Subject: Six-axis arm on a floor track for machining lines

We build machining lines for truck-parts plants. Operators still carry heavy castings between machines on both sides of an aisle. We want a six-axis arm on a floor track to do this work, 300 sets a year.

The arm must carry 210 kg, with the load's centre up to 240 mm ahead of the tool flange, and reach 2.9 m to the wrist centre. It must travel at least 6 m at 1.5 m/s and be able to turn to any heading, including straight back. With the carriage standing still it should repeat within ±0.1 mm. Grippers fit ISO 9409-1-125-6-M10.

The track may take a floor strip of 9.5 m by 1.3 m, cable feed included. The arm's foot may stand at most 450 mm above the floor, or it will not reach into the low machine doors. Floors are up to 15 mm out of level. Expect coolant mist, chips, 10 to 40 °C and two shifts. The arm works behind a fence, to ISO 10218-1. We supply the control cabinet, with 400 V outputs for seven motors and 24 V for brakes.

Plant fitters must be able to exchange an arm in one shift. Their fork truck lifts 1.5 t on tines of 100 x 40 mm. The new arm must stand within 0.5 mm of the old one, so that programs need no re-teaching.

Your trade is machined castings and welded frames. We know that your mill takes frames up to 2.4 m long, and there can be no machining on site.

We aim at a works cost of €75,000 a set, without the cabinet.

## Design

**What 210 kg does at each joint**

The worst pose is the arm stretched out level. From shoulder to load centre I need 1,350 + 1,220 + 215 + 240 = 3,025 mm, so the load alone puts 210 x 9.81 x 3.025 = 6.2 kN m on axis 2. The arm's own weight brings this to about 11.35 kN m, an estimate. Axis 3 sees 3.45 kN m from the load over 1,675 mm, and about 4.5 kN m in all. Axes 4 and 5 carry the load 455 mm from the wrist centre: 0.94 kN m.

Axis 1 lifts nothing but must swing the load at a radius of 3.36 m. The tilting moment on the track is about 13.5 kN m.

**One arm that travels**

Fixed arms would each cover at most 5.8 m of aisle, so two or more would replace one, each with its own motors and reducers. That works against the cost aim, though I have costed neither way.

For the travel I compare a screw with a rack. At 40 mm lead a screw must turn at 2,250 rpm for 1.5 m/s. A 50 mm screw 7 m long whirls near 120 rpm. The rack has no such limit, and it can be made in lengths.

**A bed in four lengths**

The mill takes 2.4 m, so the bed is four welded modules of 2,111 mm. That is exactly 168 rack pitches at module 4, so every module carries one whole rack. Each is milled after welding, on top and on both ends, then dowelled and bolted to the next. Nothing is cut on site. The beams are plain 160 x 160 x 6 tube in S235, which keeps the frame cheap. Levelling feet have 32 mm of thread left above their lock nuts for uneven floors.

The 13.5 kN m acts across rails 756 mm apart, a couple of 17.9 kN. Half the moving weight of about 1,970 kg, load included, is only 9.7 kN, so the far side wants to lift by 8 kN. Plain rollers would leave the rail. I use size 45 profile rails with six blocks, which hold in both directions. The rails bridge the module joints.

**Carriage drive**

A 24-tooth pinion has a pitch diameter of 96 mm. At 1.5 m/s it turns at 298 rpm, and through a 10:1 gearbox the motor runs at 2,984. Its 30 N m at standstill give 30 x 10 x 0.85 / 0.048 = 5.3 kN, or 2.7 m/s² on 1,970 kg. The gearbox slides 1 mm in a slot, and a set screw sets the backlash.

The carriage is a stack of three 34 mm layers on 60 mm blocks, which puts the arm's foot 400 mm above the floor. A round and a diamond pin, 800 mm apart, locate the arm.

**Helping the shoulder**

Without help, axis 2 would need 11,350 / (243.7 x 0.85) = 55 N m from its motor. A counterweight 0.8 m behind the shoulder would need some 820 kg, and the arm would no longer hang on a 1.5 t truck.

I choose a gas-loaded cylinder between the column's tail and a crank pin 190 mm from the shoulder. The oil acts on the rod side: bore 60 less rod 36 leaves 1,810 mm². At 189 bar that pulls 34 kN on a lever of 188 mm, or 6.4 kN m at full lean. About 4.9 kN m remain, and the drive gives 30 x 243.7 x 0.85 = 6.2 kN m. So axes 1, 2 and 3 and the track share one motor frame of 5.5 kW, which the cost aim favours.

**Turning past the half circle**

Axis 1 turns ±185°, so it reaches any heading, and straight back from either side. That is 370° in all, more than a fixed lug and stop allow. A lug on the column therefore pushes a slider along a slot in the base, onto a buffer at each end. A waisted rod of annealed stainless steel ties the buffers' anchors together and stretches in a crash.

The ratio is 175:1. A peak of 9.8 kN m starts the loaded arm, about 3,340 kg m², at some 168°/s². The reducer's main bearings take 24.5 kN m against the 13.5.

**Iron below, aluminium above**

Base, column and link arm are ductile iron, sand cast with walls of about 12 mm. At 300 a year a pattern pays and a permanent mould does not. An aluminium link of the same section would have well under half the stiffness. At its narrowest the link is a box of about 228 x 203 mm. Even the whole shoulder moment gives only some 21 MPa there, so stiffness decides, not strength.

Forearm, wrist fork, swing body and gear housing hang far out, where each kilogram costs shoulder torque. They are cast in A356. Castings carry draft, and 3 mm of stock on most machined faces.

**Three drives to one wrist**

Three wrist motors at the wrist would add their weight at full reach. Three behind the elbow would need three long shafts through the forearm. I put the motors of axes 4 and 5 behind the elbow, and that of axis 6 inside the forearm, in line with the wrist. All three share a second frame of 2.5 kW.

The long shafts are 687 mm. At 19 mm throughout they would whirl near 4,900 rpm, and the motors reach 4,700. At 25 mm between the journals I estimate 5,900 or more.

Axis 4 has 149:1, axis 5 163:1 and axis 6 121:1. They are rated 1,200, 1,200 and 600 N m. The last holds 210 kg up to 290 mm off the flange's axis. The gears run in oil; two toothed belts run dry under covers, behind lip seals. Each mitre gear is set by its own shim.

**What is bought**

Motors, cycloidal reducers, rails, mitre gears, belts, the energy chain and the accumulators are bought. The reducers' main bearings also serve as the joint bearings; only axis 5 has one more, on the left of its fork.

**Cables**

The feed lies in a tray beside the track, enters the bed and runs in a chain in the central trough. From the base up through the hollow axis 1, a loop of 1.52 m takes the 185° at about 120° a metre. No wires pass the wrist.

**Build and exchange**

Bed, rails and racks come first, then the carriage. The arm is built and wired on a stand that leaves its base open below. The balancer is pinned in with the link upright, where its lever is nil. Fork loops on the base, 104 x 84 mm clear and 740 mm apart, take the tines. Eight M24 bolts hold the arm.

**Check against the brief**

- Payload: met by calculation for holding torque. Axis 2 needs 4.9 of 6.2 kN m, axis 3 about 4.5 of 4.9, axes 4 and 5 about 1.0 of 1.2 with the wrist's own weight. These figures rest on estimated weights, which must be worked out from the model before release; above 4.9, axis 3 needs a stronger reducer or a lighter forearm. To be load tested.
- Reach: met without reserve, 2,900 mm with the link at its limit of 85° from upright.
- Travel and speed: met, 6.75 m and 1.5 m/s.
- Any heading: met, ±185°.
- Repeating within ±0.1 mm: to be tested.
- Tool flange: met, six M10 on a 125 mm circle, with an 80 mm pilot and a 10 mm pin hole.
- Floor strip: met, 8.51 x 1.17 m; the cable loop beside the arm widens this to about 1.21 m. Foot height: met, 400 mm, or 415 where the floor is 15 mm low.
- Exchange within 0.5 mm: the pins' play alone can shift the flange by about 0.24 mm from one arm to the next. The arms' own differences, mastering and the one-shift time are to be tested.
- Lifting: the arm is estimated at 1.1 t, to be weighed.
- Cabinet: met for seven motors at 400 V with 24 V brakes; the arm's resolver converter needs a further 0.3 A at 24 V, and the cabinet must read its RS-422 data and the track's resolver. The buyer has yet to confirm these.
- Mist, chips, temperature and ISO 10218-1: to be tested and assessed.
- Two shifts: not shown. The life of reducers, bearings, belts and rails has to be calculated from the plant's work cycle, which I must ask for.
- Cost: not costed, so the €75,000 is open until the parts list is priced, which must come before release. Two motor frames, the balancer, plain tube and sand castings serve it.

I accept these weak spots. Full torque and full speed do not come together: stretched out with full load, axis 2 rises at about 55°/s. Axis 1 and the track give rated torque for only a third of the time. Axis 3 has little static reserve. After a crash on axis 1, rod and buffers must be changed. The carriage plates are reamed together and can only be replaced as a set. Turning axis 4 also turns the trains of axes 5 and 6, which the controller must correct.

design.py (build123d, millimetres) builds the pieces and their assembly, and ends with product, the parts list, where each made piece names the folder of its shop programs. Its other words: bodies: what moves as one, the first standing still; joins: how the copies of a body hold; joints: a tree, each at 0 in the pose drawn; stops: copies that meet at the end of a range; loops: pins that close a linkage; couples: gears, screws, belts and cables; followers: pushed along until they touch; order: each copy with the way it comes from, and how far; show: about six seconds of the product at work; stands: false if it is held, hung or bolted down; mounted: what a wall, door or bench holds; pushed: stays until it is moved on; yearly: how many are made in a year; spec: the ratings, loads, sizes and flows of such a product; drives: what moves each axis; tools: tool points with their payload; harnesses: wires and cables with their ends, holds and runs, cut to length; tolerances: datums, sizes and fits that matter, by piece. Part 1 of 5:

FILE: design.py
"""Six-axis arm, 210 kg and 2.9 m, on a rack-and-pinion floor track. Millimetres and degrees."""

import functools
import math
from bisect import bisect
from collections import defaultdict, namedtuple
from itertools import accumulate

from build123d import *


X, Y, Z = Vector(1, 0, 0), Vector(0, 1, 0), Vector(0, 0, 1)
HERE = Location()


def frame(origin, z, x=None):
    """A place whose z points along z; its x lies along X, or along Y where z does."""
    return Plane(origin, x or (Y if abs(z.X) > 0.9 else X), z).location


def polar(r, angle):
    return r * math.cos(math.radians(angle)), r * math.sin(math.radians(angle))


def ring(d, count, phase=0.0):
    return [polar(d / 2, phase + 360 * k / count) for k in range(count)]


def grid(xs, ys):
    return [(x, y) for x in xs for y in ys]


def spaced(count, pitch, middle=0.0):
    return [middle + (k - (count - 1) / 2) * pitch for k in range(count)]


# ---------------------------------------------------------------- Axes

BASE_FACE = 400
SHOULDER_Y, SHOULDER_Z = 330, 650
LINK_LENGTH = 1350
FOREARM_LENGTH, FOREARM_RISE = 1220, 115
FLANGE_Y = 215
A1_TURN, FOREARM_DIP = 4, 8
A3_RANGE = (-65, 210)  # of the forearm, upward from square to the link arm

BASE = Pos(0, 0, BASE_FACE)
COLUMN = BASE * Rot(0, 0, A1_TURN)
LINK = COLUMN * Pos(0, SHOULDER_Y, SHOULDER_Z)
ARM = LINK * Pos(0, 0, LINK_LENGTH) * Rot(-FOREARM_DIP, 0, 0)
WRIST = ARM * Pos(0, FOREARM_LENGTH, FOREARM_RISE)
OVER = Rot(180, 0, 0)

# ---------------------------------------------------------------- Standard sizes

PITCH = {3: 0.5, 4: 0.7, 5: 0.8, 6: 1, 8: 1.25, 10: 1.5, 12: 1.75, 16: 2, 20: 2.5, 24: 3}
CLEARANCE = {3: 3.4, 4: 4.5, 5: 5.5, 6: 6.6, 8: 9, 10: 11, 12: 13.5, 16: 17.5, 20: 22, 24: 26}
HEAD = {3: 5.5, 4: 7, 5: 8.5, 6: 10, 8: 13, 10: 16, 12: 18, 16: 24, 20: 30}
SOCKET = {3: 2.5, 4: 3, 5: 4, 6: 5, 8: 6, 10: 8, 12: 10, 16: 14, 20: 17}
SPANNER = {8: 13, 12: 18, 20: 30, 24: 36}
KEYS = {14: (5, 5, 3), 19: (6, 6, 3.5), 22: (6, 6, 3.5), 25: (8, 7, 4), 30: (8, 7, 4), 32: (10, 8, 5), 36: (10, 8, 5), 40: (12, 8, 5), 50: (14, 9, 5.5)}  # DIN 6885 by shaft: width, height, depth in the shaft
CIRCLIPS = {15: (14.3, 1, 3.6), 30: (28.6, 1.5, 5), 50: (47, 2, 6.9)}  # DIN 471 by shaft: groove, thickness, height of the lugs
KEY_PLAY, SPIGOT_PLAY = 0.08, 0.1  # hub keyways are D10
SHRINK = 0.03  # a gear that is shrunk onto a bought shaft has its bore this much under size
STOCK = 3  # on the machined faces of castings
WALL = 12  # of the iron castings
SPOT_FACES, SPOT_DEPTH = {5: 10, 6: 13}, 1.5  # by thread: the cut seat of a screw's head on a casting
EDGE_BREAK, PLATE_EDGE = 0.3, 1  # on the cut edges of sheets and milled pieces, and on those of plates

# ---------------------------------------------------------------- Motors and reducers

Motor = namedtuple("Motor", "side length flange spigot circle screw shaft reach")
LARGE = Motor(190, 262, 16, 180, 215, 12, 32, 58)  # IEC flange FF215
HOLLOW = LARGE._replace(reach=10)  # its shaft is bored for the shank of a pinion
SMALL = Motor(126, 226, 12, 110, 130, 8, 19, 40)  # IEC flange FF130
MOTOR_CAP = (57, 10)  # radius and height of a small motor's round rear cap

# A reducer's z = 0 is the back of its flange
# mark is the angle and the z of the mastering notch in its case; seat is that of the input shaft's bearing in its carrier, journal the bore of a centre gear's
Reducer = namedtuple("Reducer", "d spigot back flange front circle count screw out out_circle out_count out_screw pilot module sun spur pins mark bore seat journal", defaults=(0, 0, 0))
RV1 = Reducer(440, 370, 45, 35, 80, 408, 20, 12, 320, 224, 12, 16, 160, module=2, sun=62, spur=50, pins=60, mark=(-70, 63), bore=106, journal=120)
RV2 = Reducer(395, 330, 25, 40, 125, 365, 24, 12, 290, 216, 15, 16, 150, module=1.5, sun=18, spur=84, pins=52, mark=(90, 26))
RV3 = Reducer(325, 270, 75, 28, 50, 298, 16, 12, 236, 176, 21, 12, 130, module=1.25, sun=18, spur=84, pins=52, mark=(0, 24))
RV4 = Reducer(220, 180, 22, 16, 58, 202, 12, 8, 144, 100, 15, 10, 72, module=1, sun=42, spur=42, pins=40, mark=(90, 44), bore=55, seat=58)
RV5 = RV4._replace(sun=20, spur=60, mark=(0, 8), bore=28, seat=32)
RV6 = Reducer(183, 148, 7, 14, 55, 167, 12, 8, 124, 98, 12, 8, 50, module=1, sun=18, spur=54, pins=40, mark=(105, 46))
# From a cartridge's seat to the face that its pin feels
CARTRIDGES = {"Short mastering cartridge": 23, "Mastering cartridge": 30, "Long mastering cartridge": 46.5, "Track mastering cartridge": 54}

# ---------------------------------------------------------------- Base

BASE_FLATS, BASE_FOOT, BASE_TOP = 780, 40, 205
BASE_CONE = [(345, BASE_FOOT), (328, 50), (285, 105), (238, 170), (214, 212), (208, 235)]  # radius, height
BASE_BOLTS = [polar(400, 90 * k + a) for k in range(4) for a in (35, 55)]
BASE_PINS, BASE_PIN, PIN_SHANK = ring(800, 2, 135), (20, 20), (16, 24)  # a round and a flattened pin locate the arm: head and shank
TUNNEL_WIDTH, TUNNEL_TOP, TUNNEL_BLEND, BOX_FROM, BOX_TO, BOX_TOP = 290, BASE_CONE[-1][1], 70, 345, 474, 303
LOOP_X, LOOP_Y, LOOP_SEAT = 150, 370, 44  # a tine of 100 x 40 clears the cone between the loops
# Drag stop of A1: the column's lug pushes a slider along a T-slot in the roof of the tunnel, onto a buffer at 186 degrees each way. The buffers lie against two anchors,
# which a waisted rod of annealed 304 ties together. The rod yields at 58 kN, above the motor's 41; the 7.7 kJ of the loaded arm at full reach and speed stretch it by 68,
# or 23%, at 145 kN. Rod and buffers are changed after a crash
STOP_X, STOP_Z, STOP_HALF, STOP_FLOOR, STOP_LIP, STOP_TOP = 260, 220, 131, 169, 199, 272
STOP_NECK, STOP_UNDERCUT, STOP_BLOCK, STOP_BUFFER, STOP_TONGUE = 42, 68, 72, 14, 4
STOP_TRAVEL = STOP_HALF - STOP_TONGUE - STOP_BUFFER - STOP_BLOCK / 2

# ---------------------------------------------------------------- Column

RIM_D, RIM_FROM, RIM_TO = 464, 245, 318
A1_SEAT = BASE_TOP + RV1.front
A1_MODULE, A1_PINION, A1_WHEEL = 3, 22, 78
A1_OFFSET = A1_MODULE * (A1_PINION + A1_WHEEL) / 2
ADAPTER_SEAT, ADAPTER, ADAPTER_SPIGOT, ADAPTER_CIRCLE = 425, 30, 86, 116  # under the A1 motor
A1_GEARS, A1_FACE_WIDTH = 365, 25
A2_SEAT, A2_MOTOR_SEAT = 40, -5
TAIL_Y, TAIL_Z, TAIL_D, TAIL_FACE, TAIL_PIN_D = -490, 590, 150, 183, 50
TUBE_D, TUBE_SEAL, TUBE_INSIDE = 110, 100, 95  # cable tube through A1
RDC_X, RDC_Y, RDC_Z = 22, -380, 684
# Rows of the trunk, upward: z, rear, front, right (negative), left, fullness, parting
TRUNK = [(300, -212, 212, -212, 212, 2, 0), (345, -216, 240, -205, 222, 2.1, 0), (420, -195, 365, -165, 228, 2.6, 0),
         (520, -110, 486, -105, 220, 3.2, 0), (650, 20, 536, -70, 192, 3.6, 0), (760, 125, 506, -60, 150, 3.6, 0),
         (825, 212, 442, -50, 108, 3.2, 0), (853, 290, 370, -40, 70, 2.6, 0)]
# Rows of the tub, forward: y, bottom, top, left, right, fullness, parting
TUB = [(-500, 522, 658, -118, 160, 5, 0), (-400, 470, 668, -160, 160, 5, 0), (-260, 352, 680, -200, 160, 4.5, 0),
       (-100, 335, 702, -212, 158, 4.5, 0), (60, 345, 738, -196, 146, 4.5, 0), (200, 420, 770, -110, 60, 3.5, 0)]

# ---------------------------------------------------------------- Link arm

A2_FACE = A2_SEAT + RV2.front
A3_SEAT, A3_MOTOR_SEAT = 130, 35
A3_FACE = A3_SEAT + RV3.front
A2_WEB, A3_WEB = 30, 25
BALANCER_X, CRANK = 245, 190
BALANCER_SLOPE = math.degrees(math.atan2(SHOULDER_Z - TAIL_Z, SHOULDER_Y - TAIL_Y))
BALANCER_LENGTH = math.hypot(SHOULDER_Z - TAIL_Z, SHOULDER_Y - TAIL_Y) - CRANK
CRANK_PIN = polar(CRANK, 180 + BALANCER_SLOPE)
CRANK_LUG = [(90, 72, 80, 122, 30), (160, 71, 74, 82, 26), (210, 69, 69, 48, 22), (233, 64, 63, 24, 16), (240, 56, 55, 10, 8)]  # behind A2, left, right, half height, radius
# Rows, upward from A2: z, inner side, outer side, rear, front, fullness, parting
SHANK = [(-190, 185, 270, -50, 50, 2.6, 0), (-150, 176, 320, -122, 122, 3.4, 0), (-80, 174, 358, -176, 176, 4, 0), (10, 174, 394, -193, 193, 4, 0),
         (120, 174, 424, -178, 178, 4, 0), (215, 182, 438, -162, 162, 4, 0), (310, 222, 446, -152, 152, 4, 0), (520, 236, 453, -138, 138, 4, 0),
         (800, 244, 456, -122, 122, 4, 0), (1040, 249, 452, -114, 114, 4, 0), (1150, 240, 428, -118, 118, 4, 0), (1250, 198, 386, -144, 144, 4, 0),
         (1350, 190, 358, -160, 160, 4, 0), (1440, 190, 340, -133, 133, 4, 0), (1490, 192, 326, -82, 82, 3.4, 0), (1510, 200, 300, -36, 36, 2.6, 0)]

# ---------------------------------------------------------------- Wrist, from its centre

CROSS_Y = -220  # axis of the two cross shafts
FORK_SEAT = -360
CASE_FRONT = FORK_SEAT - RV4.front
CASE_BACK = CASE_FRONT - 90
PLATE_BACK = CASE_BACK - 78
JOINT_D, JOINT_CIRCLE, JOINT_SPIGOT, JOINT_SEAT, JOINT_FLANGE = 264, 244, 226, 26, 14
JOINT_DOWEL = (JOINT_CIRCLE / 2, 0)
FORK_GAP, FORK_LEFT, FORK_HEAD = 74, 100, 121
SWING_LEFT, SWING_RIGHT, SWING_SEAT = 70, 60, 140
A5_BACK = SWING_RIGHT + RV5.front
A5_SEAT = A5_BACK - RV5.flange
FORK_RIGHT = A5_BACK + RV5.back
SLEEVE_D, SLEEVE_FROM, SLEEVE_FLANGE, SLEEVE_CIRCLE, SLEEVE_RIM = 86, 52, 8, 100, 114
SHORT_SLEEVE, LONG_SLEEVE = FORK_LEFT + SLEEVE_FLANGE, FORK_RIGHT + SLEEVE_FLANGE  # outer ends, from the mitres' apex
SHIM = 0.5  # each mitre gear is set for contact and backlash by a shim of its own, chosen from 0.2 to 0.8 in steps of 0.05

# ---------------------------------------------------------------- Forearm

ARM_BACK, ARM_FRONT = -135, FOREARM_LENGTH + CASE_BACK
SHAFT_X, SHAFT_RISE = 68, 51  # the two drive shafts, from the A4 axis
CAP_Y, CAP_D = 255, 90
# Rows, forward from A3: y, bottom, top, left, right, fullness, parting
FOREARM = [(ARM_BACK - STOCK, 92, 242, -142, 138, 7, 0), (-60, 80, 243, -138, 130, 6, 0), (60, 10, 242, -128, 124, 4.2, 0), (170, -22, 238, -118, 116, 3, 0),
           (330, -8, 234, -116, 116, 2.4, 0), (520, -6, 236, -120, 120, 2.1, 0), (ARM_FRONT - 12, -9, 239, -124, 124, 2, 0)]

# ---------------------------------------------------------------- Track

# The bed is four welded modules, each as long as one rack; they are milled one by one, on top and on both ends, then dowelled and bolted together.
# The rails bridge the joints. Each rack is set to the one before with a gauge rack, in the play of its holes; its nine screws then hold 65 kN by friction
RACK_MODULE, RACK_TEETH, RACK_BAR, RACK_X, RACK_SCREW_X, TRACK_PINION = 4, 168, 40, 295, 316, 24
RACK_PITCH = math.pi * RACK_MODULE
BAY, BAYS, TRACK_MIDDLE = RACK_TEETH * RACK_PITCH, 4, 1890
TIE, TIE_TOP, FOOT_X = (1000, 100, 20), 54, 472
BEAM, BEAM_WALL, BEAM_X = 160, 6, 367
BEAM_TOP = TIE_TOP + BEAM
SEAT_X, SEAT_THICK = (304, 414), 24
SEAT_TOP = BEAM_TOP + SEAT_THICK
RAIL_X, BLOCK_HEIGHT = 378, 60  # profile rail, size 45
RACK_LENGTH, RACK_MARK_X = BAY - 1, 303.5
DATUM_X, DATUM_HEIGHT = (RACK_X - RACK_MODULE + RACK_BAR, RAIL_X - 22.5), 4  # the rib that rack and rail lie against
PINION_X, DRIVE_Y = RACK_MODULE * TRACK_PINION / 2 - RACK_X, 640
PLATE = 34  # the carriage's plates, ground from 35
SLED_HALF, SLED_Y, SLED_TOP = 425, (-430, 860), SEAT_TOP + BLOCK_HEIGHT + PLATE
BLOCKS = grid((-RAIL_X, RAIL_X), (-340, 200, 740))
RISER_X, RISER_HALF, TABLE_HALF = 190, 95, (440, 430)
GUARD_TOP, GUARD_EDGE = 351, 338
TROUGH_X, TROUGH_TOP, TROUGH_SCREW_X, DECK_HALF = 118, 280, 98, 284
BUFFER_X, BUFFER_Z, BUFFER_LENGTH = 215, 315, 200
TRAY_X, TRAY_LENGTH, FEED_Z = 595, 1880, 21

BACKLASH = 0.04  # of each gear, in modules
SIGNAL_D, LEAD_D, ARM_D, RISER_D, FEED_D, HOSE_D = 5.4, 8.8, 28.5, 33, 37.5, 43  # resolver cable; wrist motor cable; the bundles in the arm, through A1 and in the chain; hose


# ================================================================ Features

Drilling = namedtuple("Drilling", "at along d depth tap thread ream pitch", defaults=(0, 0, 0, 0))
# A round cut of a set-up, between two diameters and two heights. kind: "face", "bore" or "back" (a face cut from behind, through a bore)
Cut = namedtuple("Cut", "name kind spot d0 d1 z0 z1")


def point(place, *xyz):
    return (place * Pos(*xyz)).position


def way(place, v=Z):
    return point(place, *v) - place.position


def holes(place, spots, d, depth, ream=0):
    """Holes that go down from the plane of place."""
    return [Drilling(point(place, *s), -way(place), d, depth, ream=ream) for s in spots]


def tapped(place, spots, size, thread, depth=None, pitch=None):
    pitch = pitch or PITCH[size]
    return [Drilling(point(place, *s), -way(place), round(size - pitch + 0.01, 1), depth or thread + 3 * pitch, size, thread, 0, pitch) for s in spots]


def tapped_through(place, spots, size, wall, pitch=None):
    return tapped(place, spots, size, wall + math.ceil(2.2 * (pitch or PITCH[size])), pitch=pitch)


def clip_seat(at, out, along):
    """Where a hose clip's stud enters a wall."""
    return frame(at, out, Vector(along).cross(out))


def clip_hole(seat, wall):
    return tapped_through(seat * Pos(0, 0, -wall) * OVER, [(0, 0)], 12, wall + 4)


def oil_port(place, depth):
    return tapped(place, [(0, 0)], 16, 14, depth, 1.5)


def wall_port(place):
    return tapped_through(place, [(0, 0)], 16, 15, 1.5)


def notch_place(r):
    angle, z = r.mark
    return Rot(0, 0, angle) * frame(((r.d if z < r.flange else r.spigot) / 2, 0, z), X)


def gauge_seat(r, case, name):
    """Where a cartridge stands so that its pin drops into the notch of a reducer's case when the axis is at zero."""
    return case * notch_place(r) * Pos(0, 0, CARTRIDGES[name])


def gauge_hole(seat, wall):
    return tapped(seat, [(0, 0)], 12, 13, wall + 1)


def set_screw_seat(shaft, z):
    """Where a set screw bears on its shaft, opposite the key."""
    return frame((-shaft / 2, 0, z), -X)


def set_screw_hole(shaft, z, hub):
    wall = math.ceil((hub - shaft) / 2)
    return tapped_through(set_screw_seat(shaft, z) * Pos(0, 0, wall), [(0, 0)], 5, wall)


def threads(drillings):
    return [{"male": False, "d": h.tap, "pitch": h.pitch, "from": h.at, "to": h.at + h.along * h.thread} for h in drillings if h.tap]


def thread(d, pitch, z0, z1, male=True):
    return [{"male": male, "d": d, "pitch": pitch, "from": [0, 0, z0], "to": [0, 0, z1]}]


def polygon(points, place=HERE):
    return place * Face(Wire.make_polygon([(*p, 0) for p in points]))


def spun(profile, place=HERE):
    """The solid that a profile of (radius, z) sweeps about the z of place."""
    return place * Solid.revolve(Face(Wire.make_polygon([(r, 0, z) for r, z in profile])), 360, Axis.Z)


def turn(profile, place=HERE, mode=Mode.ADD):
    add(spun(profile, place), mode=mode)


def disc(d, z0, z1, place=HERE, mode=Mode.ADD, bore=0):
    turn([(bore / 2, z0), (d / 2, z0), (d / 2, z1), (bore / 2, z1)], place, mode)


def groove(d, z0, z1):
    disc(2 * d, z0, z1, mode=Mode.SUBTRACT, bore=d)


def block(xs, ys, zs, place=HERE, mode=Mode.ADD):
    add(place * Pos(xs[0], ys[0], zs[0]) * Solid.make_box(xs[1] - xs[0], ys[1] - ys[0], zs[1] - zs[0]), mode=mode)


def rounded(xs, ys, radius, place=HERE):
    face = polygon([(xs[0], ys[0]), (xs[1], ys[0]), (xs[1], ys[1]), (xs[0], ys[1])])
    return place * face.fillet_2d(radius, face.vertices())


def pad(xs, ys, zs, radius, place=HERE, draft=0.0, mode=Mode.ADD):
    """A block with round corners that narrows by its draft from the first height to the second."""
    lean = abs(zs[1] - zs[0]) * math.tan(math.radians(draft))
    ends = [rounded((xs[0] + s, xs[1] - s), (ys[0] + s, ys[1] - s), radius - s, place * Pos(0, 0, z)) for s, z in zip((0, lean), zs)]
    if draft:
        loft(ends, ruled=True, mode=mode)
    else:
        extrude(ends[0], zs[1] - zs[0], dir=way(place), mode=mode)


def break_rims(part, size):
    """Chamfers the edges of a plate's two faces."""
    levels = part.edges().group_by(Axis.Z)
    chamfer(levels[0] + levels[-1], size)


def spot_face(size, spots, seat):
    for spot in spots:
        disc(SPOT_FACES[size], seat, seat + SPOT_DEPTH, Pos(*spot), Mode.SUBTRACT)


def drill(drillings):
    """Cuts the holes, each with its drill's point; threads are plain."""
    bits = []
    for h in drillings:
        wide, deep = (h.tap, h.thread) if h.tap else (h.ream, h.depth)
        profile = [(0, 0), *([(wide / 2, 0), (wide / 2, deep), (h.d / 2, deep)] if wide else [(h.d / 2, 0)]), (h.d / 2, h.depth), (0, h.depth + 0.3 * h.d)]
        bits.append(spun(dict.fromkeys(profile), Plane(h.at, z_dir=h.along).location))
    add(bits, mode=Mode.SUBTRACT)


def machine(setups):
    for place, cuts in setups:
        for c in cuts:
            disc(c.d1, c.z0, c.z1, place * Pos(*c.spot), Mode.SUBTRACT, bore=0 if c.kind == "bore" else c.d0)


def face(name, d0, d1, z, spot=(0, 0), stock=STOCK):
    return Cut(name, "face", spot, d0, d1, z, z + stock + 0.5)


def bore(name, d, z0, z1, spot=(0, 0)):
    return Cut(name, "bore", spot, d - 2 * STOCK, d, z0, z1)


def back_face(name, d0, d1, z, spot=(0, 0)):
    return Cut(name, "back", spot, d0 - 8, d1, z - 10, z)


def outline(x, y0, y1, z0, z1, n, mid, slope):
    """The outline across X at x: y0 to y1 wide at height mid, z0 to z1 high. n: 2 an ellipse, 3 full, 6 nearly square; (above, below) if they differ. Both halves lean in from mid by slope, the draft."""
    y, half, edges = (y0 + y1) / 2, (y1 - y0) / 2, []
    for high, power in zip((z1 - mid, z0 - mid), n if isinstance(n, tuple) else (n, n)):
        lean = min(slope * abs(high), 0.6 * half)
        turns = [k * math.pi / 400 for k in range(401)]
        rise = [abs(math.sin(t)) ** (2 / power) if 0 < k < 400 else 0 for k, t in enumerate(turns)]
        fine = [Vector(x, y + (half - lean * r) * math.copysign(abs(math.cos(t)) ** (2 / power), math.cos(t)), mid + high * r) for t, r in zip(turns, rise)]
        run = [0, *accumulate((b - a).length for a, b in zip(fine, fine[1:]))]
        spots = [(bisect(run, s := run[-1] * k / 12) - 1, s) for k in range(1, 12)]
        points = [fine[0], *(fine[i] + (fine[i + 1] - fine[i]) * ((s - run[i]) / (run[i + 1] - run[i])) for i, s in spots), fine[-1]]
        ways = [Vector(0, -lean, way * high).normalized() * (run[-1] / 12) for way in (1, -1)]
        edges.append(Edge.make_spline(points, ways, parameters=list(range(13)), scale=False))
    return Wire(edges)


def even(rows):
    """Rows at even steps, on curves that pass through the given ones and never overshoot them: a loft through uneven sections bulges."""
    flat = [(*r[:5], *(r[5] if isinstance(r[5], tuple) else (r[5], r[5])), r[6]) for r in rows]
    steps = [math.hypot(b[0] - a[0], max(abs(v - u) for u, v in zip(a[1:5], b[1:5]))) for a, b in zip(flat, flat[1:])]
    rates = [[(v - u) / h for u, v in zip(a, b)] for a, b, h in zip(flat, flat[1:], steps)]
    slopes = [rates[0], *([2 * p * q / (p + q) if p * q > 0 else 0 for p, q in zip(a, b)] for a, b in zip(rates, rates[1:])), rates[-1]]
    out, count = [], min(max(round(sum(steps) / 45), 16), 40)
    for i in range(count):
        s, k = i * sum(steps) / (count - 1), 0
        while k < len(steps) - 1 and s > steps[k]:
            s, k = s - steps[k], k + 1
        t, h = s / steps[k], steps[k]
        r = [(1 + 2 * t) * (1 - t) ** 2 * a + t * (1 - t) ** 2 * h * p + t * t * (3 - 2 * t) * b + t * t * (t - 1) * h * q for a, b, p, q in zip(flat[k], flat[k + 1], slopes[k], slopes[k + 1])]
        out.append((*r[:5], (r[5], r[6]), r[7]))
    return out


def body(rows, at, wall=0.0, draft=1.5):
    """A smooth solid along the x of at, through rows (x, y0, y1, z0, z1, n, mid); with wall, the room inside it."""
    slope = lambda k, i: (rows[min(k + 1, len(rows) - 1)][i] - rows[max(k - 1, 0)][i]) / (rows[min(k + 1, len(rows) - 1)][0] - rows[max(k - 1, 0)][0])
    rows = even([(r[0], *(r[i] + wall * math.hypot(1, slope(k, i)) * (1 if i % 2 else -1) for i in range(1, 5)), *r[5:]) for k, r in enumerate(rows)])
    near = [(rows[max(k - 1, 0)], rows[min(k + 1, len(rows) - 1)]) for k in range(len(rows))]
    steep = [min(math.hypot(1, max(abs(b[1] - a[1]), abs(b[2] - a[2])) / (b[0] - a[0])), 4) for a, b in near]
    return Solid.make_loft([at * outline(*r, math.tan(math.radians(draft)) * s) for r, s in zip(rows, steep)])


def diameters(d):
    """At the start and the end of a step; a cone is given by both."""
    return d if isinstance(d, tuple) else (d, d)


def stepped(start, *steps, edge=0.5):
    """The profile of a shaft from its start and the (diameter, end) of each step, with a lead-in at both ends."""
    side, z = [], start
    for d, end in steps:
        a, b = diameters(d)
        side, z = [*dict.fromkeys([*side, (a / 2, z), (b / 2, end)])], end
    return [(0, start), (side[0][0] - edge, start), (side[0][0], start + abs(edge)), *side[1:-1], (side[-1][0], z - abs(edge)), (side[-1][0] - edge, z), (0, z)]


def hollow(start, *steps):
    """The same for a bore."""
    return stepped(start, *steps, edge=-0.5)


# ================================================================ Base

BASE_UNDER, BASE_UP = frame((0, 0, 0), -Z), Pos(0, 0, BASE_TOP)
PANEL = frame((BOX_TO, 0, 160), X)
PANEL_SCREWS = grid((-122, 122), (-115, 0, 115))
LOOPS = [Rot(0, 0, angle) * Pos(x, LOOP_Y, LOOP_SEAT) for angle, x in grid((0, 180), (-LOOP_X, LOOP_X))]
LOOP_SCREWS = [(0, -30), (0, 0)]
BASE_EARTH = Pos(200, -368, BASE_FOOT)
A1 = frame((0, 0, A1_SEAT), -Z)
BASE_GAUGE = gauge_seat(RV1, A1, "Mastering cartridge")
BASE_CLIP = clip_seat((175, -62, BASE_TOP - 33), -Z, (-1, -1, 0))
STOP_SEATS = [(spaced(2, 100, STOP_X), sorted((side * STOP_HALF, side * (STOP_HALF + 50))), 11) for side in (1, -1)]  # of the anchors
BASE_DRAIN = Rot(0, 0, 105) * frame((247, 0, BASE_TOP - 11), X)
BASE_SETUPS = [
    (BASE_UNDER, [face("sole", 600, 1010, 0)]),
    (BASE_UP, [face("carrier seat", 150, 378, 0), bore("carrier pilot", RV1.pilot, -34, 0), back_face("screw seats", RV1.pilot, 252, -30)])]
BASE_HOLES = [
    *holes(Pos(0, 0, BASE_FOOT), BASE_BOLTS, CLEARANCE[24], BASE_FOOT + STOCK),
    *holes(BASE_UP * Pos(0, 0, STOCK), ring(RV1.out_circle, RV1.out_count), CLEARANCE[16], 38),
    *tapped(PANEL, PANEL_SCREWS, 6, 14), *tapped(BASE_CLIP, [(0, 0)], 12, 17, 21), *tapped(BASE_EARTH, [(0, 0)], 8, 17),
    *(h for at in LOOPS for h in tapped(at, LOOP_SCREWS, 12, 22)), *(h for spot in BASE_PINS for h in holes(Pos(*spot) * OVER, [(0, 0)], BASE_PIN[0] - 0.3, 26, ream=BASE_PIN[0] + 0.03)),
    *holes(BASE_DRAIN, [(0, 0)], 12, 168), *oil_port(BASE_DRAIN, 18), *gauge_hole(BASE_GAUGE, 25)]


def tunnel_blend(side):
    """Level sections of the fillet between the cone and a side of the tunnel."""
    cone, sections = Edge.make_spline([Vector(r, 0, z) for r, z in BASE_CONE]), []
    for r, _, z in (cone.position_at(k / 12) for k in range(13)):
        r, y = r - 0.5, TUNNEL_WIDTH / 2 - 5.5 - z * math.tan(math.radians(1.5))
        centre = Vector(math.sqrt((r + TUNNEL_BLEND) ** 2 - (y + TUNNEL_BLEND) ** 2), side * (y + TUNNEL_BLEND))
        on_cone, on_tunnel, inside = centre.normalized() * r, Vector(centre.X, side * y), Vector(centre.X / 2, side * y / 2)
        sections.append(Pos(0, 0, z) * Face(Wire([Edge.make_tangent_arc(on_tunnel, -X, on_cone), Edge.make_line(on_cone, inside), Edge.make_line(inside, on_tunnel)])))
    return sections


@functools.cache
def base_blank():
    with BuildPart() as p:
        with BuildSketch(Plane.XZ):
            with BuildLine():
                Polyline(BASE_CONE[-1], (0, BASE_CONE[-1][1]), (0, -STOCK), (442, -STOCK), (440, BASE_FOOT - 8), (432, BASE_FOOT), BASE_CONE[0])
                Spline(*BASE_CONE)
            make_face()
        revolve(axis=Axis.Z)
        half = BASE_FLATS / 2
        pad((-half, half), (-half, half), (-STOCK, 240), 30, draft=2, mode=Mode.INTERSECT)
        across = (-TUNNEL_WIDTH / 2, TUNNEL_WIDTH / 2)
        pad((110, BOX_TO - 20), (across[0] + 5, across[1] - 5), (-STOCK, TUNNEL_TOP), 25, draft=1.5)
        pad((BOX_FROM - 8, BOX_TO + 30), across, (-STOCK, BOX_TOP), 18, draft=1.5)
        fillet(p.edges().group_by(Axis.Z)[-1], 8)
        block((BOX_TO, 600), (-200, 200), (-10, 400), mode=Mode.SUBTRACT)
        for side in (1, -1):
            loft(tunnel_blend(side))
        for at in LOOPS:
            pad((-28, 28), (-72, half - LOOP_Y - 2), (-20, 0), 8, at, draft=2)
        pad((196, 247), (-24, 24), (140, 212), 6, Rot(0, 0, 105), draft=1)
        pad((196, 215), (-16, 16), (190, 234), 4, Rot(0, 0, -RV1.mark[0]), draft=1)
        turn([(0, BASE_TOP + STOCK), (190, BASE_TOP + STOCK), (192, 240), (0, 240)], mode=Mode.SUBTRACT)
        for at in LOOPS:
            pad((-32, 32), (-68, 68), (150, 0), 12, at, draft=2, mode=Mode.SUBTRACT)
    return p.part


@functools.cache
def base_core():
    """The hollow under the cone between seven ribs, and the cable tunnel to the connector box"""
    with BuildPart() as p:
        turn([(0, -STOCK), (322, -STOCK), (318, 36), (273, 96), (228, 158), (200, BASE_TOP - 33), (0, BASE_TOP - 33)])
        for angle in (45, 90, 135, 180, 225, 270, 315):
            extrude(polygon([(135, 180), (135, 165), (300, 12), (330, 12), (330, 180)], Rot(0, 0, angle) * Rot(90, 0, 0)), 6, both=True, mode=Mode.SUBTRACT)
        disc(RV1.pilot - 2 * STOCK, BASE_TOP - 40, BASE_TOP + STOCK)
        for start, roof in ((215, STOP_FLOOR - 14), (STOP_X + 62, TUNNEL_TOP - 20)):
            pad((-118, 118), (20, roof), (start, BOX_TO - 20), 20, frame((0, 0, 0), X))
        pad((-123, 123), (16, BOX_TOP - 14), (BOX_FROM + 14, BOX_TO - 20), 20, frame((0, 0, 0), X))
        pad((-108, 108), (42, BOX_TOP - 22), (BOX_TO - 22, BOX_TO), 20, frame((0, 0, 0), X))
    return p.part


def make_base():
    with BuildPart() as p:
        add(base_blank())
        add(base_core(), mode=Mode.SUBTRACT)
        machine(BASE_SETUPS)
        for xs, ys, radius in STOP_SEATS:
            pad(xs, ys, (STOP_FLOOR, STOP_TOP), radius, mode=Mode.SUBTRACT)
        for width, top in ((STOP_NECK, STOP_TOP), (STOP_UNDERCUT, STOP_LIP)):
            block(spaced(2, width, STOP_X), spaced(2, TUNNEL_WIDTH), (STOP_FLOOR, top), mode=Mode.SUBTRACT)
        drill(BASE_HOLES[:-2])
        drill(BASE_HOLES[-2:])
    return p.part


# ================================================================ Column

UPWARD, FORWARD = Plane((0, 0, 0), Z, -X), Plane((0, 0, 0), Y, X)
A1_LUG, A1_LUG_LENGTH = frame((-226, 0, 282), -X), 64  # its flanks roll on the stop's tooth
A1_ADAPTER = Pos(0, -A1_OFFSET, ADAPTER_SEAT)
A1_MOTOR = frame((0, -A1_OFFSET, ADAPTER_SEAT + ADAPTER), -Z, -X)
SHOULDER = frame((0, SHOULDER_Y, SHOULDER_Z), X)
A2 = SHOULDER * Pos(0, 0, A2_SEAT)
A2_MOTOR = SHOULDER * Pos(0, 0, A2_MOTOR_SEAT) * Rot(0, 0, 180)
TAIL = frame((0, TAIL_Y, TAIL_Z), X)
TAIL_BLEND = [(-80, 0, 0, 72), (-108, 4, -2, 64), (-134, 28, -4, 50), (-166, 145, 12, 26)]  # its left end flows into the tub: x, ahead, up, radius
RDC = Pos(RDC_X, RDC_Y, RDC_Z)
RDC_FEET = grid((-30, 30), (-40, 40))
A2_STOPS = (90 + 50 + 23, 90 - 85 - 23)  # angles of the two stop lugs, from straight ahead
A2_LUG_REACH, A2_LUGS, A2_LUG_HEIGHTS = (202, 252), ((-20, 50), (-50, 20)), (88, -14)  # from the axis, across each lug, and from the parting
COLUMN_CROWN = Pos(0, SHOULDER_Y, SHOULDER_Z + 216)
HOSE_BRACKET = frame((0, TAIL_Y, TAIL_Z - TAIL_D / 2 - 8), -Z)
BRACKET_SCREWS = [(20, 0), (90, 0)]
HOSE_PORT = frame((-118, -345, 480), Vector(0, -4, -3).normalized())
COLUMN_FLOOR = ADAPTER_SEAT - 7
# Filler of A1, drain of A2 and filler of A2, each with the depth of its way
OIL_PORTS = [(Pos(-95, 10, COLUMN_FLOOR), 20), (SHOULDER * Rot(0, 0, -45) * frame((212, 0, 11), X), 68), (COLUMN_CROWN * Pos(7, 0, 0), 130)]
RISER_CLIP, TUB_CLIP = clip_seat((140, 5, 600), -X, Z), clip_seat((-192, -215, 585), X, (0, -3, -4))
COLUMN_SETUPS = [
    (A1, [face("case seat", 360, 444, 0), bore("case spigot", RV1.spigot, -RV1.back - 2, 0),
          bore("cable tube seat", TUBE_D, A1_SEAT - ADAPTER_SEAT + 4, A1_SEAT - ADAPTER_SEAT + 26),
          bore("adapter spigot", ADAPTER_SPIGOT, A1_SEAT - ADAPTER_SEAT - 4, A1_SEAT - ADAPTER_SEAT + 26, (0, A1_OFFSET)),
          back_face("adapter seat", ADAPTER_SPIGOT, 140, A1_SEAT - ADAPTER_SEAT, (0, A1_OFFSET))]),
    (A2, [face("case seat", 320, 400, 0), bore("case spigot", RV2.spigot, -RV2.back - 1, 0),
          bore("A2 motor spigot", LARGE.spigot, A2_MOTOR_SEAT - A2_SEAT - 4, -RV2.back),
          back_face("A2 motor seat", LARGE.spigot, 256, A2_MOTOR_SEAT - A2_SEAT)])]
TAIL_SEAT = bore("tail pin seat", TAIL_PIN_D, TAIL_FACE - A2_SEAT - 82, TAIL_FACE - A2_SEAT, (TAIL_Y - SHOULDER_Y, TAIL_Z - SHOULDER_Z))
COLUMN_HOLES = [
    *tapped(A1, ring(RV1.circle, RV1.count, 9), 12, 24, 27),
    *(h for x, y in ring(RIM_D, RV1.count, 9) if x > A1_LUG.position.X for h in holes(frame((x, y, A1_SEAT - 14), Vector(x, y).normalized(), Z), [(0, 0)], 18, 10)),  # a window at each screw head
    *tapped(A1_ADAPTER, ring(ADAPTER_CIRCLE, 6), 10, 18),
    *tapped(A2, ring(RV2.circle, RV2.count, 7.5), 12, 24),
    *tapped_through(A2_MOTOR * OVER, ring(LARGE.circle, 4, 45), 12, 19),
    *tapped(RDC, RDC_FEET, 6, 14), *clip_hole(RISER_CLIP, 16), *clip_hole(TUB_CLIP, 16),
    *tapped(HOSE_BRACKET, BRACKET_SCREWS, 8, 15, 18),
    *(h for port in OIL_PORTS for h in oil_port(*port))]


@functools.cache
def column_blank():
    with BuildPart() as p:
        add(body(TRUNK, UPWARD))
        add(body(TUB, FORWARD))
        turn([(0, A2_SEAT - 8), (207, A2_SEAT - 8), (216, 260), (0, 260)], SHOULDER, Mode.SUBTRACT)
        extrude(polygon([(0, 0), polar(400, A2_STOPS[0] - 7), (0, 500), (400, 300), polar(400, A2_STOPS[1] + 7)], SHOULDER * Pos(0, 0, A2_SEAT - 6)), 200, dir=X, mode=Mode.SUBTRACT)
        extrude(polygon([(0, 0), polar(400, -82), polar(400, -30)], SHOULDER * Pos(0, 0, A2_SEAT - 4)), 200, dir=X, mode=Mode.SUBTRACT)
        turn([(0, -8), (205, -8), (212, 0), (211, A2_SEAT + STOCK), (0, A2_SEAT + STOCK)], SHOULDER)
        for angle, across in zip(A2_STOPS, A2_LUGS):
            for height in A2_LUG_HEIGHTS:
                pad(A2_LUG_REACH, across, (0, height), 8, SHOULDER * Rot(0, 0, angle), draft=1.5)
        turn([(0, -30), (34, -30), (27, 0), (0, 0)], COLUMN_CROWN)
        r = TAIL_D / 2
        start, *_, neck = TAIL_BLEND[0]
        turn([(0, start), (neck, start), (r, 0), (r - 4, TAIL_FACE - 6), (r - 10, TAIL_FACE), (0, TAIL_FACE)], TAIL)
        loft([Face(Wire.make_circle(radius, Plane(TAIL * Pos(ahead, up, x)))) for x, ahead, up, radius in TAIL_BLEND])
        turn([(0, RIM_FROM), (RIM_D / 2, RIM_FROM), (RIM_D / 2, RIM_TO - 8), (RIM_D / 2 - 6, RIM_TO), (200, RIM_TO + 8), (0, RIM_TO + 8)])
        loft([rounded(spaced(2, wide), spaced(2, high), 5, A1_LUG * Pos(0, 0, z)) for wide, high, z in ((76, 70, 0), (30, 66, A1_LUG_LENGTH))], ruled=True)
        for at in (*(RDC * Pos(*s) for s in RDC_FEET), *(HOSE_BRACKET * Pos(*s) for s in BRACKET_SCREWS)):
            turn([(0, -26), (15, -26), (12, 0), (0, 0)], at)
    return p.part


@functools.cache
def column_pocket():
    """The well in which the A2 motor lies."""
    return spun([(0, A2_MOTOR_SEAT - STOCK), (134, A2_MOTOR_SEAT - STOCK), (140, A2_MOTOR_SEAT - 10), (150, -260), (0, -260)], SHOULDER)


@functools.cache
def column_core():
    """The open tub round the A1 motor, the hollows of trunk and tail, and the gear chamber under its floor."""
    floor = COLUMN_FLOOR
    with BuildPart() as p:
        add(body(TRUNK[1:7], UPWARD, WALL - 1))
        add(body(TUB, FORWARD, WALL - 1))
        block((-300, 300), (-422, 600), (352, 900), mode=Mode.INTERSECT)
        turn([(0, -300), (163, -300), (152, -14), (222, -6), (230, 270), (0, 270)], SHOULDER, Mode.SUBTRACT)
        turn([(0, 300), (197, 300), (197, 358), (138, floor), (0, floor)], mode=Mode.SUBTRACT)
        turn([(0, -90), (72, -90), (68, STOCK), (0, STOCK)], A1_ADAPTER, Mode.SUBTRACT)
        pad((-168, 126), (-278, 70), (590, 800), 40)
        disc(72, -40, 110, HOSE_PORT)
        turn([(0, -108), (42, -108), (53, -85), (53, TAIL_FACE - 95), (40, TAIL_FACE - 80), (0, TAIL_FACE - 80)], TAIL)
        pad((0, 100), (-35, 35), (-100, 50), 15, TAIL)
        disc(TUBE_D - 2 * STOCK, 340, floor + 5)
        disc(ADAPTER_SPIGOT - 2 * STOCK, -40, 8, A1_ADAPTER)
        turn([(0, RIM_FROM), (224, RIM_FROM), (223, A1_SEAT - STOCK), (RV1.spigot / 2 - STOCK, A1_SEAT - STOCK), (RV1.spigot / 2 - STOCK, 350),
              (130, floor - 18), (0, floor - 18)])
        disc(ADAPTER_SPIGOT + 6, A1_SEAT - ADAPTER_SEAT - 10, -26, A1_ADAPTER)
    return p.part


@functools.cache
def shoulder_core():
    with BuildPart() as p:
        disc(RV2.spigot - 2 * STOCK, -RV2.back - 2, STOCK, A2)
        disc(LARGE.spigot - 2 * STOCK, -60, 0, A2)
        add(column_pocket())
    return p.part


def make_column():
    with BuildPart() as p:
        add(column_blank())
        add(column_core(), mode=Mode.SUBTRACT)
        add(shoulder_core(), mode=Mode.SUBTRACT)
        machine([*COLUMN_SETUPS, (A2, [TAIL_SEAT])])
        drill(COLUMN_HOLES)
    return p.part


# ================================================================ Link arm

ALONG_LINK = Plane((0, 0, 0), Z, Y)
LOW_HUB, TOP_HUB = frame((0, 0, 0), X), frame((0, 0, LINK_LENGTH), X)
CRANK_BOSS = frame((BALANCER_X, *CRANK_PIN), X)
LINK_SIDE = frame((A2_FACE, 0, 0), -X, Z)
LINK_SETUPS = [
    (LINK_SIDE, [face("A2 face", 140, 400, 0), bore("A2 pilot", RV2.pilot, -A2_WEB - 4, 0), back_face("A2 screw seats", RV2.pilot, 244, -A2_WEB),
                 face("A3 face", 120, 290, A2_FACE - A3_FACE, (LINK_LENGTH, 0)),
                 bore("A3 pilot", RV3.pilot, A2_FACE - A3_FACE - A3_WEB - 4, A2_FACE - A3_FACE, (LINK_LENGTH, 0)),
                 back_face("A3 screw seats", RV3.pilot, 198, A2_FACE - A3_FACE - A3_WEB, (LINK_LENGTH, 0))])]
FINGER, ARM_BUFFER = (82, 0, 224), 42
TOP_FINGER, TOP_FINGER_HALF, SKIRT_FROM, SKIRT_BORE = ((142, 240), (172, 209)), 32, 161, 322
LINK_BUFFERS = [*(frame(Vector(FINGER) + Y * side * 18, Y * side) for side in (-1, 1)), *(frame((164, 189, LINK_LENGTH + side * TOP_FINGER_HALF), Z * side) for side in (-1, 1))]
PIN_GROOVE = (36, 34, 46)  # diameter, from, to
PIN_LOCK = frame((BALANCER_X + sum(PIN_GROOVE[1:]) / 2, CRANK_PIN[0] - PIN_GROOVE[0] / 2, CRANK_PIN[1]), -Y)
LINK_GAUGES = [gauge_seat(r, hub * Pos(0, 0, seat), "Long mastering cartridge") for r, hub, seat in ((RV2, LOW_HUB, A2_SEAT), (RV3, TOP_HUB, A3_SEAT))]
LINK_PIP, LINK_EARTH = frame((205, 0, LINK_LENGTH - 169), -Z), frame((290, -150, 20), X)  # the earth stud
LOW_CLIP, TOP_CLIP = clip_seat((355, 161, 140), -Y, Z), clip_seat((325, -134, LINK_LENGTH - 45), Y, (1, 0, 1))
LINK_HOLES = [
    *clip_hole(LOW_CLIP, 16), *clip_hole(TOP_CLIP, 22),
    *holes(LOW_HUB * Pos(0, 0, A2_FACE - STOCK) * OVER, ring(RV2.out_circle, RV2.out_count), CLEARANCE[16], A2_WEB + 8),
    *holes(TOP_HUB * Pos(0, 0, A3_FACE - STOCK) * OVER, ring(RV3.out_circle, RV3.out_count), CLEARANCE[12], A3_WEB + 8),
    *holes(CRANK_BOSS * Pos(0, 0, 92), [(0, 0)], 39.6, 148, ream=40),
    *tapped_through(LINK_BUFFERS[0], [(0, 0)], 10, 36), *(h for at in LINK_BUFFERS[2:] for h in tapped(at, [(0, 0)], 10, 18, 21)),
    *tapped_through(PIN_LOCK * Pos(0, 0, 33), [(0, 0)], 10, 31), *gauge_hole(LINK_GAUGES[0], 40), *gauge_hole(LINK_GAUGES[1], 37), *tapped(LINK_EARTH, [(0, 0)], 8, 14, 17.5)]


@functools.cache
def link_blank():
    with BuildPart() as p:
        add(body(SHANK, ALONG_LINK))
        turn([(0, A2_FACE - STOCK), (192, A2_FACE - STOCK), (199, A2_FACE + 6), (199, 205), (192, 235), (170, 275), (0, 275)], LOW_HUB)
        turn([(0, A3_FACE - STOCK), (SKIRT_BORE / 2, A3_FACE - STOCK), (SKIRT_BORE / 2, SKIRT_FROM), (169, SKIRT_FROM), (169, 235), (164, 275), (148, 310), (0, 310)], TOP_HUB)
        z = CRANK_PIN[1]
        loft([rounded((BALANCER_X - a, BALANCER_X + b), (z - c, z + c), r, frame((0, -y, 0), -Y)) for y, a, b, c, r in CRANK_LUG])
        for side in (-1, 1):
            for xs, half, height in (((52, 120), 20, 18), ((106, 240), 22, 45)):
                pad(xs, sorted((-side * (FINGER[2] - half), -side * (FINGER[2] + half))), (0, height), 12, frame((0, 0, 0), Y * side), draft=3)
        (tip, root), (inner, outer) = TOP_FINGER
        ahead, across = frame((0, 0, LINK_LENGTH), Y), (-TOP_FINGER_HALF, TOP_FINGER_HALF)
        pad((tip, root), across, (inner, outer), 4, ahead)
        block((A3_FACE + 6, root - 4), across, (150, inner), ahead)
        turn([(0, -8), (11, -8), (9, 22), (7, 24), (0, 24)], LINK_PIP)
    return p.part


@functools.cache
def link_core():
    """The hollow of the shank, and the two screw wells into which it opens; the lower one is notched for the hose."""
    with BuildPart() as p:
        add(body(SHANK[3:13], ALONG_LINK, WALL))
        block((0, 290), (-250, 250), (-50, 150), mode=Mode.SUBTRACT)
        block((0, 235), (-250, 250), (LINK_LENGTH - 200, LINK_LENGTH + 50), mode=Mode.SUBTRACT)
        for hub, floor, r in ((LOW_HUB, A2_FACE + A2_WEB + STOCK, 128), (TOP_HUB, A3_FACE + A3_WEB + STOCK, 118)):
            turn([(0, floor), (r - 5, floor), (r, floor + 6), (r + 4, 470), (0, 470)], hub)
        pad((-215, -60), (-105, 105), (336, 470), 30, LOW_HUB)
        disc(RV2.pilot - 2 * STOCK, A2_FACE - STOCK, 220, LOW_HUB)
        disc(RV3.pilot - 2 * STOCK, A3_FACE - STOCK, 220, TOP_HUB)
    return p.part


@functools.cache
def slot_core():
    with BuildPart() as p:
        pad((BALANCER_X - 23, BALANCER_X + 23), (-210, 130), (142, 260), 5, frame((0, 0, 0), -Y))
    return p.part


def make_link_arm():
    with BuildPart() as p:
        add(link_blank())
        add(link_core(), mode=Mode.SUBTRACT)
        add(slot_core(), mode=Mode.SUBTRACT)
        machine(LINK_SETUPS)
        drill(LINK_HOLES)
    return p.part


# ================================================================ Forearm

ELBOW = frame((0, 0, 0), X)
A3 = ELBOW * Pos(0, 0, A3_SEAT)
A3_MOTOR = ELBOW * Pos(0, 0, A3_MOTOR_SEAT)
ARM_REAR = frame((0, ARM_BACK, FOREARM_RISE + SHAFT_RISE), -Y)
ARM_NOSE = frame((0, ARM_FRONT, FOREARM_RISE), Y)
A4_MOTOR, A5_MOTOR = (frame((x, ARM_BACK, FOREARM_RISE + SHAFT_RISE), Y, Z) for x in (-SHAFT_X, SHAFT_X))
CAP, CAP_SCREWS = frame((-124, CAP_Y, 95), -X), ring(CAP_D + 14, 4, 45)
# The lug meets the link arm's buffers a degree beyond each end of A3
A3_STOPS = [Rot(0, 0, side - end) * Pos(0, side * (TOP_FINGER_HALF + ARM_BUFFER)) for end, side in zip(A3_RANGE, (1, -1))]
A3_LUG_MIDDLE, A3_LUG_TOP = 180 - sum(A3_RANGE) / 2, 174

A3_LUG = [*(tuple(point(A3_STOPS[0], r, 0))[:2] for r in (164, 197)), polar(210, A3_LUG_MIDDLE), *(tuple(point(A3_STOPS[1], r, 0))[:2] for r in (197, 164)), polar(180, A3_LUG_MIDDLE)]
ARM_SETUPS = [
    (A3, [face("case seat", 255, 335, 0), bore("case spigot", RV3.spigot, -RV3.back - 1, 0),
          bore("A3 motor spigot", LARGE.spigot, A3_MOTOR_SEAT - A3_SEAT - 4, -RV3.back), back_face("A3 motor seat", LARGE.spigot, 256, A3_MOTOR_SEAT - A3_SEAT)]),
    (ARM_REAR, [cut for x in (-SHAFT_X, SHAFT_X) for cut in (face("wrist motor seat", 98, 170, 0, (x, 0), 8), bore("wrist motor spigot", SMALL.spigot, -8, 0, (x, 0)))]),
    (ARM_NOSE, [face("wrist face", 205, 280, 0), bore("wrist spigot", JOINT_SPIGOT, -JOINT_SEAT - 1, 0)])]
SIDE_CLIP, BACK_CLIP = clip_seat((110, 270, 160), Vector(0.96, 0, 0.28), (-0.28, 0, 0.96)), clip_seat((-10, 250, 236), Z, (-12, -5, 0))
LEAD_CLIP = clip_seat((-105, 335, 85), X, Y)  # inside, beside the hand hole
ELBOW_PORTS = [ELBOW * Rot(0, 0, angle) * frame((153, 0, 50), X) for angle in (180, 270)]  # filler and drain
ARM_HOLES = [
    *(h for at in ELBOW_PORTS for h in oil_port(at, 36)),
    *(h for at in (SIDE_CLIP, BACK_CLIP, LEAD_CLIP * Pos(0, 0, -9) * OVER) for h in tapped_through(at * Pos(0, 0, 3), [(0, 0)], 8, 14)),
    *tapped(A3, ring(RV3.circle, RV3.count, 11.25), 12, 26),
    *tapped_through(A3 * Pos(0, 0, -RV3.back - 2), ring(LARGE.circle, 4, 45), 12, 18),
    *(h for m in (A4_MOTOR, A5_MOTOR) for h in tapped_through(m * OVER, ring(SMALL.circle, 4, 45), 8, 18)),
    *tapped(ARM_NOSE, ring(JOINT_CIRCLE, 12, 15), 8, 19), *holes(ARM_NOSE, [JOINT_DOWEL], 7.8, 14, ream=8), *tapped(CAP, CAP_SCREWS, 5, 13, 14.5)]


@functools.cache
def forearm_blank():
    with BuildPart() as p:
        add(body(FOREARM, FORWARD))
        turn([(0, 18), (138, 18), (150, 30), (156, 88), (166, 96), (165, A3_SEAT + STOCK), (0, A3_SEAT + STOCK)], ELBOW)
        turn([(0, A3_SEAT + STOCK), (170, A3_SEAT + STOCK), (175, 160), (0, 160)], ELBOW, Mode.SUBTRACT)
        turn([(0, -60), (118, -60), (JOINT_D / 2, -30), (JOINT_D / 2, STOCK), (0, STOCK)], ARM_NOSE)
        turn([(0, -40), (CAP_D / 2 + 22, -40), (CAP_D / 2 + 14, 0), (0, 0)], CAP)
        extrude(polygon(A3_LUG, ELBOW * Pos(0, 0, A3_LUG_TOP)), 84, dir=-X, taper=-1.5)
    return p.part


@functools.cache
def forearm_core():
    """The hollow for the drive shafts and the A6 motor"""
    with BuildPart() as p:
        add(body(FOREARM, FORWARD, 9))
        block((-200, 200), (ARM_BACK + 18, ARM_FRONT - 62), (-100, 300), mode=Mode.INTERSECT)
        pad((-190, 140), (-112, 112), (-200, 40), 22, ELBOW, mode=Mode.SUBTRACT)
        turn([(0, 20), (146, 20), (146, 88), (164, 92), (164, 200), (0, 200)], ELBOW, Mode.SUBTRACT)
        r = JOINT_SPIGOT / 2
        turn([(0, -70), (r + 1, -70), (r + 1, -JOINT_SEAT - 1), (r - STOCK, STOCK - JOINT_SEAT), (r - STOCK, STOCK), (0, STOCK)], ARM_NOSE)
        for x in (-SHAFT_X, SHAFT_X):
            disc(SMALL.spigot - 2 * STOCK, -22, STOCK, ARM_REAR * Pos(x, 0))
        disc(CAP_D, -45, 0, CAP)
    return p.part


@functools.cache
def elbow_core():
    with BuildPart() as p:
        disc(RV3.spigot - 2 * STOCK, -RV3.back - 2, STOCK, A3)
        disc(LARGE.spigot - 2 * STOCK, -110, 0, A3)
        pad((-170, 130), (-101, 101), (-170, A3_MOTOR_SEAT - STOCK), 16, ELBOW)
    return p.part


def make_forearm():
    with BuildPart() as p:
        add(forearm_blank())
        add(forearm_core(), mode=Mode.SUBTRACT)
        add(elbow_core(), mode=Mode.SUBTRACT)
        machine(ARM_SETUPS)
        drill(ARM_HOLES)
    return p.part


# ================================================================ Standard parts


@functools.cache
def make_screw(d, length):
    """ISO 4762"""
    with BuildPart() as p:
        r = HEAD[d] / 2
        turn([(0, -length), (d / 2, -length), (d / 2, 0), (r, 0), (r, 0.9 * d), (r - 0.1 * d, d), (0, d)])
        with BuildSketch(Plane.XY.offset(d)):
            RegularPolygon(SOCKET[d] / 2, 6, major_radius=False)
        extrude(amount=-0.55 * d, mode=Mode.SUBTRACT)
    return p.part


def hexagon(flats, z0, z1, mode=Mode.ADD):
    extrude(polygon(ring(flats / math.cos(math.pi / 6), 6), Pos(0, 0, z0)), z1 - z0, dir=Z, mode=mode)


def make_base_bolt():
    with BuildPart() as p:
        disc(24, -70, 0)
        hexagon(SPANNER[24], 0, 15)
    return p.part


def make_nut(d, height):
    with BuildPart() as p:
        hexagon(SPANNER[d], 0, height)
        disc(d, 0, height, mode=Mode.SUBTRACT)
    return p.part


def make_ring(inside, outside, z0, z1):
    """Bushes, washers, seals and dowels."""
    with BuildPart() as p:
        disc(outside, z0, z1, bore=inside)
    return p.part


def make_race(seat, track, z0, z1, w=1.5):
    """One ring of a bearing, from its seat to its track; the balls go with the outer ring, which is drawn over size by its interference"""
    r, middle = track / 2 + 0.05 * (seat > track), (z0 + z1) / 2
    with BuildPart() as p:
        turn([(seat / 2, z0), (r, z0), (r, middle - 2 * w), (r - w, middle - w), (r - w, middle + w), (r, middle + 2 * w), (r, z1), (seat / 2, z1)])
    return p.part


def make_circlip(shaft):
    """DIN 471"""
    root, thick, lug = CIRCLIPS[shaft]
    with BuildPart() as p:
        with BuildSketch():
            with Locations((-0.15 * lug, 0)):
                Circle(root / 2 + 0.55 * lug)
            with Locations((root / 2 + 0.3 * lug, 0)):
                RectangleRounded(1.4 * lug, 2.4 * lug, 1)
                Rectangle(2 * lug, 0.5 * lug, mode=Mode.SUBTRACT)
            Circle(root / 2, mode=Mode.SUBTRACT)
            with Locations(*grid([root / 2 + 0.5 * lug], spaced(2, 1.45 * lug))):
                Circle(0.2 * lug, mode=Mode.SUBTRACT)
        extrude(amount=thick)
    return p.part


def circlip_groove(shaft, z):
    """Diameter and the two ends of the groove for a circlip that lies on z."""
    root, thick, _ = CIRCLIPS[shaft]
    return root, z, z + thick + 0.1


def key(shaft, z0, z1, mode=Mode.ADD):
    """A round-ended key on the +x side of a shaft, or the seat in which it is tight."""
    width, height, depth = KEYS[shaft]
    with BuildSketch(Plane((shaft / 2 - depth, 0, (z0 + z1) / 2), Z, X), mode=Mode.PRIVATE) as s:
        SlotOverall(z1 - z0, width + 0.02 * (mode == Mode.ADD))
    extrude(s.sketch, height, dir=X, mode=mode)


def keyway_top(shaft):
    return shaft / 2 + KEYS[shaft][1] - KEYS[shaft][2] + 0.3


def keyed_bore(shaft, z0, z1, under=0.0):
    disc(shaft - under, z0, z1, mode=Mode.SUBTRACT)
    block((0, keyway_top(shaft)), spaced(2, KEYS[shaft][0] + KEY_PLAY), (z0, z1), mode=Mode.SUBTRACT)


def make_key(shaft, length):
    width, height, _ = KEYS[shaft]
    with BuildPart() as p:
        with BuildSketch(Plane((0, 0, length / 2), Z, X)):
            SlotOverall(length, width + 0.02)
        extrude(amount=height)
    return p.part


def make_taper_plug():
    with BuildPart() as p:
        disc(16, -10, 0)
        hexagon(8, -5, 0, Mode.SUBTRACT)
    return p.part


def make_nipple(d, flats, height):
    """The balancer's filling valve, bursting disc and breather."""
    with BuildPart() as p:
        turn([(0, -10), (d / 2, -10), (d / 2, 0), (flats / 2 - 1, 0), (flats / 2 - 1, height - 1), (flats / 2 - 2, height), (0, height)])
        hexagon(flats, 0, 0.4 * height)
    return p.part


def make_set_screw(d, length):
    """ISO 4029"""
    with BuildPart() as p:
        turn([(0, 0), (d / 4, 0), (d / 2, d / 4), (d / 2, length), (0, length)])
        hexagon(d / 2, length - 0.4 * d, length, Mode.SUBTRACT)
    return p.part


def make_lip_seal(shaft, seat, width):
    """DIN 3760; its open side, toward z, faces the oil."""
    a, b, k = shaft / 2, seat / 2, width / 12
    lip = [(a + k * r, k * z) for r, z in ((4, 2.5), (3, 10), (1, 10), (-0.5, 8), (2, 4), (2, 0))]
    with BuildPart() as p:
        turn([(b + 0.2, 0), (b + 0.2, width), (b - 1.6, width), (b - 1.6, 2.5 * k), *lip])
    return p.part


def make_o_ring(inside, cord):
    with BuildPart() as p:
        Torus((inside + cord) / 2, cord / 2)
    return p.part


def make_earth_stud():
    with BuildPart() as p:
        disc(8, -12, 16)
        hexagon(13, 0, 5)
        hexagon(13, 6.5, 13)
    return p.part


def make_mastering_cartridge(reach):
    """Its spring holds the pin 1 off the face, until the gauge is screwed on in place of the cap; one piece"""
    with BuildPart() as p:
        turn([(0, 1 - reach), (2, 3 - reach), (2, -9), (6, -9), (6, 0), (9, 0), (9, 22), (7, 24), (0, 24)])
        disc(9, 16 - reach, 0)
        hexagon(19, 0, 8)
    return p.part


def make_buffer(d, length, stud):
    with BuildPart() as p:
        turn([(0, -1.5 * stud), (stud / 2, -1.5 * stud), (stud / 2, 0), (d / 2, 0), (d / 2, length - 0.15 * d), (0.35 * d, length), (0, length)])
    return p.part


def clip_stud(height):
    """Size and length."""
    return (12, 14) if height >= 50 else (8, 10)


def make_hose_clamp(d, height):
    """A rubber-lined pipe clip on a post; the hose runs along y at that height."""
    size, length = clip_stud(height)
    with BuildPart() as p:
        disc(size, -length, height)
        hexagon(size + 6, max(4, height - d / 2 - 11), height)
        disc(d + 9, -11, 11, frame((0, 0, height), Y))
        block((-d / 2 - 13, d / 2 + 13), (-9, 9), (height - 4, height + 4))
        disc(d, -12, 12, frame((0, 0, height), Y), Mode.SUBTRACT)
    return p.part


# ================================================================ Servo motors: z = 0 is the flange, the sockets are on +x

SHANK_D, SHANK_LENGTH = 19, 40


def motor_rooms(m):
    """Diameter inside the housing, and where stator, rear bearing, brake and resolver begin and end"""
    return round(0.8 * m.side), *((-round(a * m.length), -round(b * m.length)) for a, b in ((0.6, 0.14), (0.69, 0.63), (0.84, 0.7), (0.96, 0.87)))


def motor_bearings(m):
    """Bore, outside and width of the rotor's two bearings, and where they stand."""
    rear = motor_rooms(m)[2]
    return (5 * (m.shaft // 5 + 1), 2 * m.shaft + 8, rear[1] - rear[0]), (rear[0], -4 - rear[1] + rear[0])
